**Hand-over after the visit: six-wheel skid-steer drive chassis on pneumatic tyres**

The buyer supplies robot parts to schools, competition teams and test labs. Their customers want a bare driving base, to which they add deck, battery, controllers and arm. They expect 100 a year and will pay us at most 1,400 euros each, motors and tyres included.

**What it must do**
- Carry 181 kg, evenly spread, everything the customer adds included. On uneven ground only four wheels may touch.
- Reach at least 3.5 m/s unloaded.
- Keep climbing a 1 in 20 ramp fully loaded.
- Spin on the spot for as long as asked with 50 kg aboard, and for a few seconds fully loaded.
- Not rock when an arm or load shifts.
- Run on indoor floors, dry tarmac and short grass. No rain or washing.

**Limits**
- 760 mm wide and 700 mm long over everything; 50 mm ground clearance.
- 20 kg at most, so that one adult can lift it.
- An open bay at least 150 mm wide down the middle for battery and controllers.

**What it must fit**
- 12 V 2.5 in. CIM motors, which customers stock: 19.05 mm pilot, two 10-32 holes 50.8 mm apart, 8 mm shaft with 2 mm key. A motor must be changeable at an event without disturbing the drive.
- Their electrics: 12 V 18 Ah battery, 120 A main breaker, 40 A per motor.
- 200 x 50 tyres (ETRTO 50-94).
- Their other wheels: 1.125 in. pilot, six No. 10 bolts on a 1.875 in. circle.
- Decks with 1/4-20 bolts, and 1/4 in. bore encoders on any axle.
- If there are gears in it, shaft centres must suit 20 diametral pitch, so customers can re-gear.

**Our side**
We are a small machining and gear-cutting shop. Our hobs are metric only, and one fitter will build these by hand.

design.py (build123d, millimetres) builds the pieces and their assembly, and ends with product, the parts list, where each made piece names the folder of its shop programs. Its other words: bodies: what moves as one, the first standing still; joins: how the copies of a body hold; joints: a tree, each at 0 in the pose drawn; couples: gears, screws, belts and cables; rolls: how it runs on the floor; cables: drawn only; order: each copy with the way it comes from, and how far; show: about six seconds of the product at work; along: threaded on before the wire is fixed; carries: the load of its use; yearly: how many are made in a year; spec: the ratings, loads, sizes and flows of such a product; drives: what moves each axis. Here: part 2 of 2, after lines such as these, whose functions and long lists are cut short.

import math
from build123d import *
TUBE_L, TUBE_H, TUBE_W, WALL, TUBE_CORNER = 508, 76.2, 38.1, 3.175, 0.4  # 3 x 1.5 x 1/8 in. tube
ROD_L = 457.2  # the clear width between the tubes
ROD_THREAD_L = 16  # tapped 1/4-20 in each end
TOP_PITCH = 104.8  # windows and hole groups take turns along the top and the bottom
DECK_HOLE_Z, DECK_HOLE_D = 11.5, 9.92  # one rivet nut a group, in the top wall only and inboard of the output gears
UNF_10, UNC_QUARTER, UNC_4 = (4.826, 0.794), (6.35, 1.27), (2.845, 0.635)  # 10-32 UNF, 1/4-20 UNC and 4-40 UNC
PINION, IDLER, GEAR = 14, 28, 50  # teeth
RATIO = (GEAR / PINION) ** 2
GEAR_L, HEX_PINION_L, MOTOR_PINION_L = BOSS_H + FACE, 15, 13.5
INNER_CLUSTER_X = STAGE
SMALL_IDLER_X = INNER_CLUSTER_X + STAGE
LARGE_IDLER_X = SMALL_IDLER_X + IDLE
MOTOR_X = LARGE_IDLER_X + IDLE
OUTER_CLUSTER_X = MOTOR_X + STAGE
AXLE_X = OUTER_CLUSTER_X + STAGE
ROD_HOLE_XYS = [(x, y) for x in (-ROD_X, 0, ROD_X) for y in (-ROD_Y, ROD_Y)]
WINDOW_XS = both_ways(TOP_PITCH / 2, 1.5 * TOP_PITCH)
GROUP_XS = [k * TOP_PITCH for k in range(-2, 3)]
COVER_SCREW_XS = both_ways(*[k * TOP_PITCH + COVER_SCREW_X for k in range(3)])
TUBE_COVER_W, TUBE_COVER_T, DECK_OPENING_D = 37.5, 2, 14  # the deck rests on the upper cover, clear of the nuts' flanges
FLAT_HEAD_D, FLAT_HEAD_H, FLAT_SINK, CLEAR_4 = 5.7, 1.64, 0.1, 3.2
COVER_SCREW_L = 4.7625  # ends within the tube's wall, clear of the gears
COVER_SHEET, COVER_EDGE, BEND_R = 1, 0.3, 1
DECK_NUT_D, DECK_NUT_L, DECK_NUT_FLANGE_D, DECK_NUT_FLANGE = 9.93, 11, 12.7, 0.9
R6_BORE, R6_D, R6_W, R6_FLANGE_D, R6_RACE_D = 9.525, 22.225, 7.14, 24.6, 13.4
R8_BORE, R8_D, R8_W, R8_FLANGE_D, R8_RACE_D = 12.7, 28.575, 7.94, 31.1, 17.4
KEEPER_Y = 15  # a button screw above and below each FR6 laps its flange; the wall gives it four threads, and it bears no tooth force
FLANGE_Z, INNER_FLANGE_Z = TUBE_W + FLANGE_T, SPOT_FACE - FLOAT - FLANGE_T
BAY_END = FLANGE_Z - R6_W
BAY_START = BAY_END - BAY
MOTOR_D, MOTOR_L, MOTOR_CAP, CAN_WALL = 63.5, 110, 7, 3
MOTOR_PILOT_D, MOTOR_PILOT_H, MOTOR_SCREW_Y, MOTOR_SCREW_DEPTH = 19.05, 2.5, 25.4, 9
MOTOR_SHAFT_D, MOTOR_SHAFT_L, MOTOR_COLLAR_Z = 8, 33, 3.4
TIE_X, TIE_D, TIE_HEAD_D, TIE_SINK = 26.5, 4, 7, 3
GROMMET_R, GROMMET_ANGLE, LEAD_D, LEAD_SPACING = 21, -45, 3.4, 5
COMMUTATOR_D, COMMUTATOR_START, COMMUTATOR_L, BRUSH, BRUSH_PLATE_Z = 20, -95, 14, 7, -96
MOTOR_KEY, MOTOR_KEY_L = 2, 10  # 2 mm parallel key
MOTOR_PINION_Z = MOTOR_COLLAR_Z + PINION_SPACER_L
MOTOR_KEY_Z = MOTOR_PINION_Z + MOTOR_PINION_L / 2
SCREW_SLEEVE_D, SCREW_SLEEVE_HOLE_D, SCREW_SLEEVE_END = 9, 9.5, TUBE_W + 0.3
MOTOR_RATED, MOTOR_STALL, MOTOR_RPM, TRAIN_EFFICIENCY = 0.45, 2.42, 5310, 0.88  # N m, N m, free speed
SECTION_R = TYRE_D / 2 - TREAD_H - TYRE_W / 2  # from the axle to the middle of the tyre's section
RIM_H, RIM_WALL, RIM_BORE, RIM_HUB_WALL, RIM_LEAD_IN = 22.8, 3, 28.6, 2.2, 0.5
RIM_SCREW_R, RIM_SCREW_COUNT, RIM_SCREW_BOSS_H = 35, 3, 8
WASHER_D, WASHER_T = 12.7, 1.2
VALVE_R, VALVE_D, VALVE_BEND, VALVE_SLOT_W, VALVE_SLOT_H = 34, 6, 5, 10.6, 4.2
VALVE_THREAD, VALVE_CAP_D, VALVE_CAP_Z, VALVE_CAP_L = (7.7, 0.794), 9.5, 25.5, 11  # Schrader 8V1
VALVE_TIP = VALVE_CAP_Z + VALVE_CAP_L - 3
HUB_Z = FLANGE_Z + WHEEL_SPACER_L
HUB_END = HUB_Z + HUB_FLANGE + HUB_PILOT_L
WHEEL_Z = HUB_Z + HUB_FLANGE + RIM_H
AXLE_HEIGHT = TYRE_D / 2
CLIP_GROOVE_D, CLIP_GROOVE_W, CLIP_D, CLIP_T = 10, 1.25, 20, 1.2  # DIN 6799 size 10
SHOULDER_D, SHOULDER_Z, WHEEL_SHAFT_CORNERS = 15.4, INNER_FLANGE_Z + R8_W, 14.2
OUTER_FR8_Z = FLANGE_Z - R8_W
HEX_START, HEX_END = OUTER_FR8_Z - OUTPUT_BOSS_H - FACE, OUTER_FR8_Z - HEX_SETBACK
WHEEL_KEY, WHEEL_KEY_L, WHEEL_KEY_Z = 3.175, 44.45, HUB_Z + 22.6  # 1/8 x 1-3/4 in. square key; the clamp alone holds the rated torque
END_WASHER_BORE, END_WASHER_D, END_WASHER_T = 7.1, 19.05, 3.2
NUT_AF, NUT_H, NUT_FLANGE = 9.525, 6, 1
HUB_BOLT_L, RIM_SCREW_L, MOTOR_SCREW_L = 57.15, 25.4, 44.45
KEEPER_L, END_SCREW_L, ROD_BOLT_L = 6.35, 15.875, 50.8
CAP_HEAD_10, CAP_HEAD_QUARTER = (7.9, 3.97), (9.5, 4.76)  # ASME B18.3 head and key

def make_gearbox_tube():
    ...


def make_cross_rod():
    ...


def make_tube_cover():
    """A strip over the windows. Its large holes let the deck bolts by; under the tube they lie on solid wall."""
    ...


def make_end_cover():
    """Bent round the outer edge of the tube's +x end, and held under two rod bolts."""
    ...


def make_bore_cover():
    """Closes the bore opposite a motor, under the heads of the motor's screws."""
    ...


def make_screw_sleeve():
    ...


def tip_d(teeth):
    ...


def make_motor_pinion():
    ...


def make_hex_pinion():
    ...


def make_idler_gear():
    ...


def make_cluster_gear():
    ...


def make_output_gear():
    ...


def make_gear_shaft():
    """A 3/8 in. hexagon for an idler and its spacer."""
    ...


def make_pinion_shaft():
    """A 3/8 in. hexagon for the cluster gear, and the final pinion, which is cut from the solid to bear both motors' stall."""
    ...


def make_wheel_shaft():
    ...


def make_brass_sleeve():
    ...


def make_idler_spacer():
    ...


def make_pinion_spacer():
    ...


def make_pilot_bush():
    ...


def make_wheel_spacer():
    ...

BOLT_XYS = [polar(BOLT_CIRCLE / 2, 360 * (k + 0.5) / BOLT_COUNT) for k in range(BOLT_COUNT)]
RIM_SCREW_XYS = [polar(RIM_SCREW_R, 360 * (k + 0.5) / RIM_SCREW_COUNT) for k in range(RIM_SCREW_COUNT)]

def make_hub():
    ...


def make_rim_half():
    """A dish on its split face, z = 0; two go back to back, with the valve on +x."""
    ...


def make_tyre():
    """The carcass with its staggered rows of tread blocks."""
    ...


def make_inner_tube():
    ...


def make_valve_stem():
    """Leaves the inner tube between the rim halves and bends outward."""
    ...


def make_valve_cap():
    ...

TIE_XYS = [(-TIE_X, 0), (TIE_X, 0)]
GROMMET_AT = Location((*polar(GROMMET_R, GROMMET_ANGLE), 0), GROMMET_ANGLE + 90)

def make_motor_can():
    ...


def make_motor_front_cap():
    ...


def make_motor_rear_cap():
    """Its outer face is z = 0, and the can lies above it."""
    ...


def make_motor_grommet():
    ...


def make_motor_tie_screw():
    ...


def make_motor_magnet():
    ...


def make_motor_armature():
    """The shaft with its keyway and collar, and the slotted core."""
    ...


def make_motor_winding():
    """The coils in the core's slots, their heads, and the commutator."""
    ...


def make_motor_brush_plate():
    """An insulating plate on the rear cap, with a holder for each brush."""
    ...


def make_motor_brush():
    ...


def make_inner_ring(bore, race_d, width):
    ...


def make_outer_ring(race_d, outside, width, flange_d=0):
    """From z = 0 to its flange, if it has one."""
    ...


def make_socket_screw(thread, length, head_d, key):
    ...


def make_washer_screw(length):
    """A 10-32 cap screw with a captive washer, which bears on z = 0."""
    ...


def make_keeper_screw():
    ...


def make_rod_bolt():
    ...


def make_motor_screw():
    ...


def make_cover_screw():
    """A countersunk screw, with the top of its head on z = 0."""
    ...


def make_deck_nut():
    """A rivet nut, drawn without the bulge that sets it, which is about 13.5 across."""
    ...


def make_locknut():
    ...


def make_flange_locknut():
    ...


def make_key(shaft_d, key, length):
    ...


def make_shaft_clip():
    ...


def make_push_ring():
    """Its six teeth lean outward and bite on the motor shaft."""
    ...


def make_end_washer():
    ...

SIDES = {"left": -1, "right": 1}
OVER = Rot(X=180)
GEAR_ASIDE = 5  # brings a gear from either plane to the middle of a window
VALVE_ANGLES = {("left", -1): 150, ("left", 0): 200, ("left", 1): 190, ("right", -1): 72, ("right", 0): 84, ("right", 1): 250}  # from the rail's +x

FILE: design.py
# The red and the black lead's loop round each motor, from the middle of its face; their ends lie loose under the can
LEADS = {
    ("left", 1): ([(15, -5, -127), (5, 25, -140), (0, 49, -126), (-1, 69, -101), (7, 77, -74), (25, 69, -50), (44, 43, -34), (48, 10, -26), (36, -17, -23), (4, -35, -24), (-18, -35, -26)],
                  [(12, -13, -122), (5, 17, -134), (0, 53, -109), (0, 72, -77), (8, 79, -50), (24, 73, -26), (46, 46, -14), (57, 17, -9), (48, -15, -8), (22, -32, -11), (-2, -38, -14)]),
    ("left", -1): ([(43, 18, -127), (42, 41, -112), (22, 54, -83), (0, 60, -58), (-26, 57, -51), (-43, 40, -60), (-49, 14, -74), (-39, -20, -66), (14, -34, -63), (31, -16, -48), (31, -18, -15)],
                   [(50, 14, -124), (50, 26, -109), (38, 37, -85), (19, 48, -61), (-14, 50, -51), (-36, 41, -58), (-48, 15, -66), (-34, -19, -50), (-13, -36, -33)]),
    ("right", 1): ([(17, 6, -127), (18, 27, -126), (25, 51, -107), (27, 69, -80), (15, 71, -56), (-7, 56, -41), (-28, 28, -32), (-38, 0, -22), (-24, -30, -10), (-1, -36, -9), (21, -34, -13)],
                   [(20, -11, -131), (35, 5, -129), (35, 35, -104), (29, 61, -71), (16, 63, -46), (-6, 48, -26), (-29, 25, -14), (-34, -10, -8), (-16, -31, -5), (6, -40, -4)]),
    ("right", -1): ([(8, -23, -128), (-15, -40, -114), (-32, -40, -98), (-49, -31, -79), (-48, -6, -66), (-33, 19, -61), (-8, 37, -61), (16, 43, -61), (35, 38, -58), (47, 19, -41), (47, 2, -17), (25, -28, -7)],
                    [(1, -23, -127), (-21, -35, -114), (-39, -31, -91), (-44, -4, -74), (-27, 24, -66), (-3, 37, -65), (21, 39, -65), (39, 31, -61), (48, 12, -50), (34, -17, -32), (16, -33, -22)]),
}

places, bodies = {}, {"frame": []}
joins, joints, couples, drives, cables, rolling = [], [], [], [], [], []


def fit(piece, place, body="frame"):
    """Notes one more copy of a piece, and gives its name."""
    places.setdefault(piece, []).append(place)
    name = f"{piece}-{len(places[piece])}"
    bodies.setdefault(body, []).append(name)
    return name


def put(copies, way, travel):
    return {"put": copies, "from": list(way), "travel": travel}


def in_mesh(angle, teeth, next_teeth, way):
    """The angle of the next gear along the rail, so that its gap takes this one's tooth."""
    toward = 0 if way > 0 else 180
    return toward + 180 + 180 / next_teeth - (angle - toward) * teeth / next_teeth


class Rail:
    """One side of the chassis: the tube with its gear train and motors, and three wheels."""

    def __init__(self, side):
        self.side, self.sign = side, SIDES[side]
        self.frame = Location(Plane((self.sign * ROD_L / 2, 0, AXLE_HEIGHT), x_dir=(0, self.sign, 0), z_dir=(self.sign, 0, 0)))
        self.out, self.inward = Vector(self.sign, 0, 0), Vector(-self.sign, 0, 0)
        self.tube = fit("Gearbox tube", self.frame)
        self.steps, self.wheel_steps = [{"put": [self.tube]}], []
        centre_angle = VALVE_ANGLES[side, 0]
        centre = self.axle(0, centre_angle)
        self.steps += centre["steps"]
        for way in (-1, 1):
            self.half_train(way, centre, centre_angle)
        self.close_up()

    def at(self, x, angle=0):
        return self.frame * Pos(x, 0, 0) * Rot(Z=angle)

    def along(self, way):
        return Vector(0, self.sign * way, 0)

    def hinge(self, way, what, x):
        body = f"{self.side} {('rear', 'centre', 'front')[1 + way * self.sign]} {what}"
        joints.append({"name": body, "type": "hinge", "on": "frame", "moves": body, "at": list(self.at(x).position), "axis": [1, 0, 0]})
        return body

    def fed_in(self, gear, x, aside):
        """A large gear drops through the next window that is clear, a little aside of its plane, or comes in by the tube's end.
        Fingers through the upper and the lower windows hold it until its shaft is in."""
        window = math.copysign(WINDOW_XS[-1], x) if x else TOP_PITCH / 2
        if abs(x) > abs(window):
            return put([gear], self.along(math.copysign(1, x)), TUBE_L / 2 - abs(x) + tip_d(GEAR))
        return {"put": [gear], "path": [list(self.along(window - x)), list(self.out * aside), [0, 0, TUBE_H]]}

    def bearing(self, kind, place, body, shaft=None):
        """Its inner ring is pressed on the shaft, if one is named; else its outer ring is pressed into the wall."""
        rings = [fit(f"{kind} outer ring", place), fit(f"{kind} inner ring", place, body)]
        joins.append([rings[1], shaft, "press"] if shaft else [rings[0], self.tube, "press"])
        return rings

    def gear_shaft(self, way, what, station, angle, first, spacer=None):
        """A shaft with its bearings and its first gear, whose boss looks toward the R6; beside that gear is a spacer, or the shaft's own pinion.
        It gets its FR6 on the bench, and is turned into its gear with no press fit engaged. The R6 is pressed on last, with the shaft's other end backed."""
        x, body, small = way * station, self.hinge(way, what, way * station), first == "Hex pinion"
        here = self.at(x, angle)
        joint = here * Pos(Z=BAY_START + (HEX_PINION_L if small else GEAR_L))
        shaft, gear = fit("Gear shaft" if spacer else "Pinion shaft", here * Pos(Z=BAY_START), body), fit(first, joint * OVER, body)
        inner, outer = self.bearing("R6", here * Pos(Z=BAY_START - R6_W), body, shaft), self.bearing("FR6", here * Pos(Z=BAY_END), body, shaft)
        keepers = [fit("Keeper screw", self.at(x) * Pos(0, y, FLANGE_Z)) for y in (-KEEPER_Y, KEEPER_Y)]
        bench = [{"put": [shaft]}, put(outer, self.out, 12)]
        if spacer:
            bench.append(put([fit(spacer, joint, body)], self.inward, 35))
        if small:
            bench.append(put([gear], self.inward, 25))
        else:
            self.steps.append(self.fed_in(gear, x, GEAR_ASIDE))
        self.steps += [{"group": body, "steps": bench}, put([f"@{body}"], self.out, 45), put(keepers, self.out, 10), put(inner, self.inward, 12)]
        return {"body": body, "first": gear, "second": shaft}

    def half_train(self, way, centre, centre_angle):
        """From the centre axle out to one end axle, through the motor."""
        angle = in_mesh(centre_angle, GEAR, PINION, way)
        inner = self.gear_shaft(way, "inner cluster", INNER_CLUSTER_X, angle, "Cluster gear")
        angle = in_mesh(angle, GEAR, PINION, way)
        small = self.gear_shaft(way, "small idler", SMALL_IDLER_X, angle, "Hex pinion", "Idler spacer")
        angle = in_mesh(angle, PINION, IDLER, way)
        large = self.gear_shaft(way, "large idler", LARGE_IDLER_X, angle, "Idler gear", "Brass sleeve")
        angle = in_mesh(angle, IDLER, PINION, way)
        motor = self.motor(way, angle)
        angle = in_mesh(angle, PINION, GEAR, way)
        outer = self.gear_shaft(way, "outer cluster", OUTER_CLUSTER_X, angle, "Cluster gear")
        angle, pitch = in_mesh(angle, PINION, GEAR, way), 360 / GEAR
        end = self.axle(way, angle + pitch * round((VALVE_ANGLES[self.side, way] - angle) / pitch))
        self.steps += end["steps"] + motor["steps"]
        for follower, gear, driver, driving_gear, ratio in (
                (inner, "second", centre, "first", GEAR / PINION), (small, "first", inner, "first", GEAR / PINION), (large, "first", small, "first", PINION / IDLER),
                (motor, "first", large, "first", IDLER / PINION), (outer, "first", motor, "first", PINION / GEAR), (end, "first", outer, "second", PINION / GEAR)):
            couples.append({"follows": follower["body"], "drive": driver["body"], "ratio": -ratio, "between": [follower[gear], driver[driving_gear]]})
        gain = RATIO * TRAIN_EFFICIENCY  # one entry a motor, at the centre wheel: the two of a side add up, and drive all its three wheels
        drives.append({"joint": centre["body"], "by": motor["unit"], "rated": round(MOTOR_RATED * gain, 1), "peak": round(MOTOR_STALL * gain, 1),
                       "speed": round(MOTOR_RPM * 6 / RATIO), "brake": False})

    def motor(self, way, angle):
        x, body = way * MOTOR_X, self.hinge(way, "motor", way * MOTOR_X)
        case, rotor = self.at(x), self.at(x, angle)
        rear = case * Pos(Z=-MOTOR_L)
        front_cap, armature = fit("Motor front cap", case), fit("Motor armature", rotor, body)
        unit = [front_cap, armature, fit("Motor can", case), fit("Motor winding", rotor, body), fit("Motor rear cap", rear),
                fit("Motor grommet", rear * GROMMET_AT), fit("Motor brush plate", case),
                *[fit("Motor tie screw", rear * Pos(tx, ty, TIE_SINK) * OVER) for tx, ty in TIE_XYS],
                *[fit("Motor magnet", case * Rot(Z=turn + 25)) for turn in (0, 180)],
                *[fit("Motor brush", case * Rot(Z=turn)) for turn in (0, 180)]]
        spacer, key = fit("Pinion spacer", rotor * Pos(Z=MOTOR_COLLAR_Z), body), fit("Motor key", rotor * Pos(Z=MOTOR_KEY_Z), body)
        pinion, ring = fit("Motor pinion", rotor * Pos(Z=MOTOR_PINION_Z), body), fit("Push ring", rotor * Pos(Z=MOTOR_PINION_Z + MOTOR_PINION_L), body)
        bush, screws = fit("Pilot bush", case), [fit("Motor screw", case * Pos(0, y, SCREW_SLEEVE_END + COVER_SHEET)) for y in (-MOTOR_SCREW_Y, MOTOR_SCREW_Y)]
        cover, sleeves = fit("Bore cover", case * Pos(Z=SCREW_SLEEVE_END)), [fit("Screw sleeve", case * Pos(0, y, WALL)) for y in (-MOTOR_SCREW_Y, MOTOR_SCREW_Y)]
        joins.append([ring, armature, "clamp"])
        for finish, offset, loop in zip(("#d8243c rubber", "black rubber"), (LEAD_SPACING / 2, -LEAD_SPACING / 2), LEADS[self.side, way]):
            points = [(rear * GROMMET_AT * Pos(offset, 0, z)).position for z in (BRUSH_PLATE_Z + MOTOR_L, 5, -2)] + [(case * Pos(*p)).position for p in loop]
            ways = [self.inward] * 3 + [((b - a).normalized() + (c - b).normalized()).normalized() for a, b, c in zip(points[2:], points[3:], points[4:])]
            ways.append((points[-1] - points[-2]).normalized())
            cables.append({"d": LEAD_D, "finish": finish, "through": [["frame", list(p), list(w)] for p, w in zip(points, ways)]})
        steps = [{"group": body, "steps": [{"put": unit}, put([bush], self.out, 35), put([spacer], self.out, 35), put([key], Plane(rotor).x_dir, 8),
                                           put([pinion], self.out, 35), put([ring], self.out, 25)]},
                 put([f"@{body}"], self.inward, 40), put(sleeves, self.out, 45), put([cover], self.out, 20), put(screws, self.out, 55)]
        return {"body": body, "first": pinion, "unit": [front_cap, armature], "steps": steps}

    def axle(self, way, angle):
        x, body = way * AXLE_X, self.hinge(way, "wheel", way * AXLE_X)
        here = self.at(x, angle)
        shaft, gear = fit("Wheel shaft", here, body), fit("Output gear", here * Pos(Z=HEX_START), body)
        inner, outer = self.bearing("FR8", here * Pos(Z=SHOULDER_Z) * OVER, body, shaft), self.bearing("FR8", here * Pos(Z=OUTER_FR8_Z), body)
        clip = fit("Shaft clip", here * Pos(Z=INNER_FLANGE_Z - CLIP_T), body)
        bench = [{"put": [shaft]}, put(inner, self.inward, 25), put([clip], -Plane(here).x_dir, 18)]
        steps = [self.fed_in(gear, x, -GEAR_ASIDE), {"group": f"{body} shaft", "steps": bench}, put([f"@{body} shaft"], self.inward, 105), put(outer, self.out, 70)]
        self.wheel(here, body)
        return {"body": body, "first": gear, "steps": steps}

    def close_up(self):
        """The deck nuts are set once all gears are past them; then a cover goes on above and below."""
        up = Vector(0, 0, 1)
        nuts = [fit("Deck nut", self.frame * Pos(x, TUBE_H / 2, DECK_HOLE_Z) * Rot(X=-90)) for x in GROUP_XS]
        joins.extend([nut, self.tube, "press"] for nut in nuts)
        self.steps.append(put(nuts, up, 20))
        for way in (1, -1):
            here = self.frame * Pos(0, way * TUBE_H / 2, TUBE_W / 2) * Rot(X=-90 * way)
            cover = fit("Tube cover", here)
            screws = [fit("Cover screw", here * Pos(x, 0, TUBE_COVER_T - FLAT_SINK)) for x in COVER_SCREW_XS]
            self.steps += [put([cover], up * way, 20), put(screws, up * way, 15)]

    def wheel(self, here, body):
        middle = here * Pos(Z=WHEEL_Z)
        tyre = [fit("Tyre", middle, body), fit("Inner tube", middle, body), fit("Valve stem", middle, body), fit("Valve cap", middle * Pos(VALVE_R, 0, VALVE_CAP_Z), body)]
        inner_rim, outer_rim, hub = fit("Rim half", middle * OVER, body), fit("Rim half", middle, body), fit("Hub", here * Pos(Z=HUB_Z), body)
        rim_screws = [fit("Rim screw", middle * Pos(x, y, RIM_SCREW_BOSS_H), body) for x, y in RIM_SCREW_XYS]
        rim_nuts = [fit("Flange locknut", middle * Pos(x, y, -RIM_SCREW_BOSS_H) * OVER, body) for x, y in RIM_SCREW_XYS]
        bolts = [fit("Hub bolt", middle * Pos(x, y, RIM_H), body) for x, y in BOLT_XYS]
        nuts = [fit("Locknut", here * Pos(x, y, HUB_Z) * OVER, body) for x, y in BOLT_XYS]
        spacer, key = fit("Wheel spacer", here * Pos(Z=HUB_Z) * OVER, body), fit("Wheel key", here * Pos(Z=WHEEL_KEY_Z), body)
        washer, screw = fit("End washer", here * Pos(Z=HUB_END), body), fit("End screw", here * Pos(Z=HUB_END + END_WASHER_T), body)
        joins.extend([tyre[0], rim, "press"] for rim in (inner_rim, outer_rim))  # the air presses the beads on seat and flange, and so carries the torque
        joins.append([tyre[2], tyre[1], "glue"])  # the valve is vulcanised into the inner tube
        rolling.append([body, tyre[0]])
        self.wheel_steps += [
            {"group": body, "steps": [{"put": tyre}, put([inner_rim], self.inward, 30), put([outer_rim], self.out, 45), put(rim_screws, self.out, 45), put(rim_nuts, self.inward, 20),
                                      put([hub], self.inward, 50), put(bolts, self.out, 62), put(nuts, self.inward, 10)]},
            put([spacer], self.out, 62), put([key], Plane(here).x_dir, 10), put([f"@{body}"], self.out, 58), put([washer], self.out, 20), put([screw], self.out, 35)]


left, right = Rail("left"), Rail("right")
ROD_XYS = [(x, y) for x, y in ROD_HOLE_XYS if x]
rods = [fit("Cross rod", right.frame * Pos(x, y, -ROD_L)) for x, y in ROD_XYS]
left_bolts, right_bolts = ([fit("Rod bolt", rail.frame * Pos(x, y, TUBE_W + COVER_SHEET)) for x, y in ROD_XYS] for rail in (left, right))
left_ends, right_ends = ([fit("End cover", rail.frame * Rot(Z=turn)) for turn in (0, 180)] for rail in (left, right))
order = [
    {"group": "left rail", "steps": left.steps}, {"group": "right rail", "steps": right.steps},
    {"put": ["@left rail"]}, put(rods, left.inward, 20), put(left_ends, left.out, 55), put(left_bolts, left.out, 55),
    put(["@right rail"], right.out, 20), put(right_ends, right.out, 55), put(right_bolts, right.out, 55),
    *left.wheel_steps, *right.wheel_steps]


def copies(piece, shape):
    return [place * shape for place in places[piece]]


if __name__ == "__main__":
    r6_inner_ring = make_inner_ring(R6_BORE, R6_RACE_D, R6_W)
    assembly = Compound(children=[
        *copies("Gearbox tube", make_gearbox_tube()),  # Gearbox tube
        *copies("Cross rod", make_cross_rod()),  # Cross rod
        *copies("Rod bolt", make_rod_bolt()),  # Rod bolt
        *copies("Motor pinion", make_motor_pinion()),  # Motor pinion
        *copies("Hex pinion", make_hex_pinion()),  # Hex pinion
        *copies("Idler gear", make_idler_gear()),  # Idler gear
        *copies("Cluster gear", make_cluster_gear()),  # Cluster gear
        *copies("Output gear", make_output_gear()),  # Output gear
        *copies("Gear shaft", make_gear_shaft()),  # Gear shaft
        *copies("Pinion shaft", make_pinion_shaft()),  # Pinion shaft
        *copies("Wheel shaft", make_wheel_shaft()),  # Wheel shaft
        *copies("Brass sleeve", make_brass_sleeve()),  # Brass sleeve
        *copies("Idler spacer", make_idler_spacer()),  # Idler spacer
        *copies("Pinion spacer", make_pinion_spacer()),  # Pinion spacer
        *copies("Pilot bush", make_pilot_bush()),  # Pilot bush
        *copies("Wheel spacer", make_wheel_spacer()),  # Wheel spacer
        *copies("Hub", make_hub()),  # Hub
        *copies("Rim half", make_rim_half()),  # Rim half
        *copies("Tube cover", make_tube_cover()),  # Tube cover
        *copies("End cover", make_end_cover()),  # End cover
        *copies("Bore cover", make_bore_cover()),  # Bore cover
        *copies("Screw sleeve", make_screw_sleeve()),  # Screw sleeve
        *copies("Tyre", make_tyre()),  # Tyre
        *copies("Inner tube", make_inner_tube()),  # Inner tube
        *copies("Valve stem", make_valve_stem()),  # Valve stem
        *copies("Valve cap", make_valve_cap()),  # Valve cap
        *copies("Motor can", make_motor_can()),  # Motor can
        *copies("Motor front cap", make_motor_front_cap()),  # Motor front cap
        *copies("Motor rear cap", make_motor_rear_cap()),  # Motor rear cap
        *copies("Motor grommet", make_motor_grommet()),  # Motor grommet
        *copies("Motor tie screw", make_motor_tie_screw()),  # Motor tie screw
        *copies("Motor magnet", make_motor_magnet()),  # Motor magnet
        *copies("Motor armature", make_motor_armature()),  # Motor armature
        *copies("Motor winding", make_motor_winding()),  # Motor winding
        *copies("Motor brush plate", make_motor_brush_plate()),  # Motor brush plate
        *copies("Motor brush", make_motor_brush()),  # Motor brush
        *copies("R6 outer ring", make_outer_ring(R6_RACE_D, R6_D, R6_W)),  # R6 outer ring
        *copies("R6 inner ring", r6_inner_ring),  # R6 inner ring
        *copies("FR6 outer ring", make_outer_ring(R6_RACE_D, R6_D, R6_W, R6_FLANGE_D)),  # FR6 outer ring
        *copies("FR6 inner ring", r6_inner_ring),  # FR6 inner ring
        *copies("FR8 outer ring", make_outer_ring(R8_RACE_D, R8_D, R8_W, R8_FLANGE_D)),  # FR8 outer ring
        *copies("FR8 inner ring", make_inner_ring(R8_BORE, R8_RACE_D, R8_W)),  # FR8 inner ring
        *copies("Keeper screw", make_keeper_screw()),  # Keeper screw
        *copies("Motor screw", make_motor_screw()),  # Motor screw
        *copies("Rim screw", make_washer_screw(RIM_SCREW_L)),  # Rim screw
        *copies("Hub bolt", make_washer_screw(HUB_BOLT_L)),  # Hub bolt
        *copies("End screw", make_socket_screw(UNC_QUARTER, END_SCREW_L, *CAP_HEAD_QUARTER)),  # End screw
        *copies("Cover screw", make_cover_screw()),  # Cover screw
        *copies("Deck nut", make_deck_nut()),  # Deck nut
        *copies("Locknut", make_locknut()),  # Locknut
        *copies("Flange locknut", make_flange_locknut()),  # Flange locknut
        *copies("End washer", make_end_washer()),  # End washer
        *copies("Motor key", make_key(MOTOR_SHAFT_D, MOTOR_KEY, MOTOR_KEY_L)),  # Motor key
        *copies("Wheel key", make_key(R8_BORE, WHEEL_KEY, WHEEL_KEY_L)),  # Wheel key
        *copies("Push ring", make_push_ring()),  # Push ring
        *copies("Shaft clip", make_shaft_clip()),  # Shaft clip
    ])


def thread(size, male, start, end, x=0, y=0):
    return {"male": male, "d": size[0], "pitch": size[1], "from": [x, y, start], "to": [x, y, end]}


def made(folder, material, finish, **more):
    return {"folder": folder, "material": material, "finish": finish, **more}


def bought(name, material, finish, **more):
    return {"bought": name, "material": material, "finish": finish, **more}


def screw(name, finish, size, length):
    return bought(name, "steel", finish, threads=[thread(size, True, -max(length - 25.4, 0), -length)])


GEAR_STEEL, SHAFT_STEEL = "case-hardening steel 16MnCr5", "alloy steel 42CrMo4"  # the shafts' bar is bought tempered to 30 HRC
CIM = "2.5 in. CIM brushed DC motor 12 V 337 W"
TYRE_SET = "200 x 50 (ETRTO 50-94) pneumatic tyre with inner tube and bent Schrader valve"
R6, FR6, FR8 = "R6ZZ C3 ball bearing 3/8 x 7/8 x 9/32 in.", "FR6ZZ C3 flanged ball bearing 3/8 x 7/8 x 9/32 in.", "FR8ZZ C3 flanged ball bearing 1/2 x 1-1/8 x 5/16 in."
RATED_LOAD = 181 * 9.81  # evenly spread
# The end tyres run at half the centre tyres' pressure, so the centre pair carries half the weight and the ends scrub less in a turn.
# At a friction of 0.8 the chassis then spins on the spot within the motors' rating up to 74 kg in all, and within 40 A a motor up to 114 kg.
# Under the full rated load a spin draws 67 A a motor, which the breakers pass for some seconds only.
CENTRE_TYRE_BAR, END_TYRE_BAR = 2.4, 1.2

product = {
    "name": "Six-wheel pneumatic drive chassis",
    "yearly": 100,
    "pieces": {
        "Gearbox tube": made("gearbox_tube", "aluminium 6061-T6", "#1b1c1e paint"),
        "Cross rod": made("cross_rod", "aluminium 6061-T6", "aluminium",
                          threads=[thread(UNC_QUARTER, False, 0, ROD_THREAD_L), thread(UNC_QUARTER, False, ROD_L, ROD_L - ROD_THREAD_L)]),
        "Motor pinion": made("motor_pinion", GEAR_STEEL, "steel"),
        "Hex pinion": made("hex_pinion", GEAR_STEEL, "steel"),
        "Idler gear": made("idler_gear", GEAR_STEEL, "steel"),
        "Cluster gear": made("cluster_gear", GEAR_STEEL, "steel"),
        "Output gear": made("output_gear", GEAR_STEEL, "steel"),
        "Gear shaft": made("gear_shaft", SHAFT_STEEL, "steel"),
        "Pinion shaft": made("pinion_shaft", GEAR_STEEL, "steel"),
        "Wheel shaft": made("wheel_shaft", SHAFT_STEEL, "steel"),
        "Brass sleeve": made("brass_sleeve", "brass C360", "brass"),
        "Idler spacer": made("idler_spacer", "acetal (POM)", "grey plastic"),
        "Pinion spacer": made("pinion_spacer", "brass C360", "brass"),
        "Pilot bush": made("pilot_bush", "brass C360", "brass"),
        "Wheel spacer": made("wheel_spacer", "aluminium 6061-T6", "black anodised"),
        "Hub": made("hub", "aluminium 6061-T6", "aluminium"),
        "Rim half": made("rim_half", "PA6-GF30", "black plastic"),
        "Tube cover": made("tube_cover", "aluminium 5052-H32", "black anodised"),
        "End cover": made("end_cover", "aluminium 5052-H32", "black anodised"),
        "Bore cover": made("bore_cover", "aluminium 5052-H32", "black anodised"),
        "Screw sleeve": made("screw_sleeve", "aluminium 6061-T6", "aluminium"),
        "Tyre": bought(TYRE_SET, "rubber", "#7d848a rubber", grams=300),
        "Inner tube": bought(TYRE_SET, "rubber", "black rubber", grams=70),
        "Valve stem": bought(TYRE_SET, "brass", "brass", grams=9, threads=[thread(VALVE_THREAD, True, VALVE_CAP_Z - 2, VALVE_TIP, x=VALVE_R)]),
        "Valve cap": bought(TYRE_SET, "PP", "black plastic", grams=0.5, threads=[thread(VALVE_THREAD, False, 0, VALVE_TIP - VALVE_CAP_Z)]),
        "Motor can": bought(CIM, "steel", "black paint", grams=425),
        "Motor front cap": bought(CIM, "aluminium", "aluminium", grams=60, threads=[thread(UNF_10, False, 0, -MOTOR_SCREW_DEPTH, y=y) for y in (-MOTOR_SCREW_Y, MOTOR_SCREW_Y)]),
        "Motor rear cap": bought(CIM, "aluminium", "aluminium", grams=50),
        "Motor grommet": bought(CIM, "rubber", "black rubber", grams=1),
        "Motor tie screw": bought(CIM, "steel", "zinc steel", grams=10),
        "Motor magnet": bought(CIM, "ferrite", "dark grey plastic", grams=85),
        "Motor armature": bought(CIM, "steel", "steel", grams=370),
        "Motor winding": bought(CIM, "copper", "copper", grams=160),
        "Motor brush plate": bought(CIM, "phenolic laminate", "#b8b060 plastic", grams=10),
        "Motor brush": bought(CIM, "carbon", "dark grey plastic", grams=2),
        "R6 outer ring": bought(R6, "steel", "steel", grams=10),
        "R6 inner ring": bought(R6, "steel", "steel", grams=3),
        "FR6 outer ring": bought(FR6, "steel", "steel", grams=11),
        "FR6 inner ring": bought(FR6, "steel", "steel", grams=3),
        "FR8 outer ring": bought(FR8, "steel", "steel", grams=17),
        "FR8 inner ring": bought(FR8, "steel", "steel", grams=6),
        "Rod bolt": screw("1/4-20 x 2 in. hex washer head screw with locking patch", "zinc steel", UNC_QUARTER, ROD_BOLT_L),
        "Keeper screw": screw("10-32 x 1/4 in. button head socket screw with locking patch", "blackened steel", UNF_10, KEEPER_L),
        "Motor screw": screw("10-32 x 1-3/4 in. hex head screw with locking patch", "zinc steel", UNF_10, MOTOR_SCREW_L),
        "Rim screw": screw("10-32 x 1 in. socket cap screw with captive washer", "zinc steel", UNF_10, RIM_SCREW_L - WASHER_T),
        "Hub bolt": screw("10-32 x 2-1/4 in. socket cap screw with captive washer", "zinc steel", UNF_10, HUB_BOLT_L - WASHER_T),
        "End screw": screw("1/4-20 x 5/8 in. socket cap screw with locking patch", "zinc steel", UNC_QUARTER, END_SCREW_L),
        "Cover screw": bought("4-40 x 3/16 in. flat head socket screw with locking patch", "steel", "blackened steel",
                              threads=[thread(UNC_4, True, -FLAT_HEAD_H, -COVER_SCREW_L)]),
        "Deck nut": bought("1/4-20 rivet nut", "steel", "zinc steel", threads=[thread(UNC_QUARTER, False, -5, -DECK_NUT_L)]),
        "Locknut": bought("10-32 nylon-insert locknut", "steel", "zinc steel", threads=[thread(UNF_10, False, 0, NUT_H)]),
        "Flange locknut": bought("10-32 nylon-insert flange locknut", "steel", "zinc steel", threads=[thread(UNF_10, False, 0, NUT_FLANGE + NUT_H)]),
        "End washer": bought("1/4 x 3/4 x 1/8 in. extra-thick hardened washer", "steel", "zinc steel"),
        "Motor key": bought("parallel key 2 x 2 x 10", "steel", "steel"),
        "Wheel key": bought("parallel key 1/8 x 1/8 x 1-3/4 in.", "steel", "steel"),
        "Push ring": bought("8 mm push-on retaining ring", "spring steel", "blackened steel", flexible=True),
        "Shaft clip": {"bought": "DIN6799 10"},
    },
    "bodies": bodies,
    "joins": joins,
    "joints": joints,
    "couples": couples,
    "drives": drives,
    "rolls": {"along": [0, 1, 0], "wheels": rolling},  # it also steers, down to a spin on the spot, by running its sides at different speeds
    # Supply: one 12 V rail, from the buyer's 18 Ah battery through a 120 A main breaker, which is the stop switch; the bare chassis has none of these.
    # Each of the four motors (27 A rated, 133 A stalled) takes one of the buyer's reversing speed controllers behind a 40 A breaker,
    # through its own red and black 14 AWG leads, which run from the brush plate through the grommet and are shipped looped round the can, with no plug.
    # No brake, encoder, sensor or fan is fitted.
    "cables": cables,
    "order": order,  # the teeth are also greased once the motors are in and before the covers go on, and a tyre is pumped up only after its rim is bolted
    "show": [
        {"move": {"roll": 400}, "seconds": 2},
        {"move": {"roll": -300}, "seconds": 2.5},
        {"move": {"roll": 0}, "seconds": 1.5},
    ],
    # The load stands on the buyer's deck, which rests on the upper covers and takes a 1/4-20 bolt in each rivet nut, five a tube.
    # No bolt may reach more than 18 mm below the top of the cover, as a gear lies under it.
    "carries": [{"on": [left.tube, right.tube], "newtons": round(RATED_LOAD)}],
    "spec": {
        "grams": 15600,
        "volts": 12,
        "mates": [["Wheel shaft-1", "1/4-20"]],
        "loads": [{"joint": "right centre wheel", "newton_metres": round(2 * MOTOR_STALL * RATIO * TRAIN_EFFICIENCY)}],  # both motors stalled; the left side is the same
        "flows": [{"of": "air", "bar": bar, "bore": 2, "in": list((tyre * Pos(VALVE_R, 0, VALVE_TIP - 1)).position), "out": list((tyre * Pos(SECTION_R, 0, 0)).position)}
                  for tyre, bar in zip(places["Tyre"], (CENTRE_TYRE_BAR, END_TYRE_BAR))],
    },
}
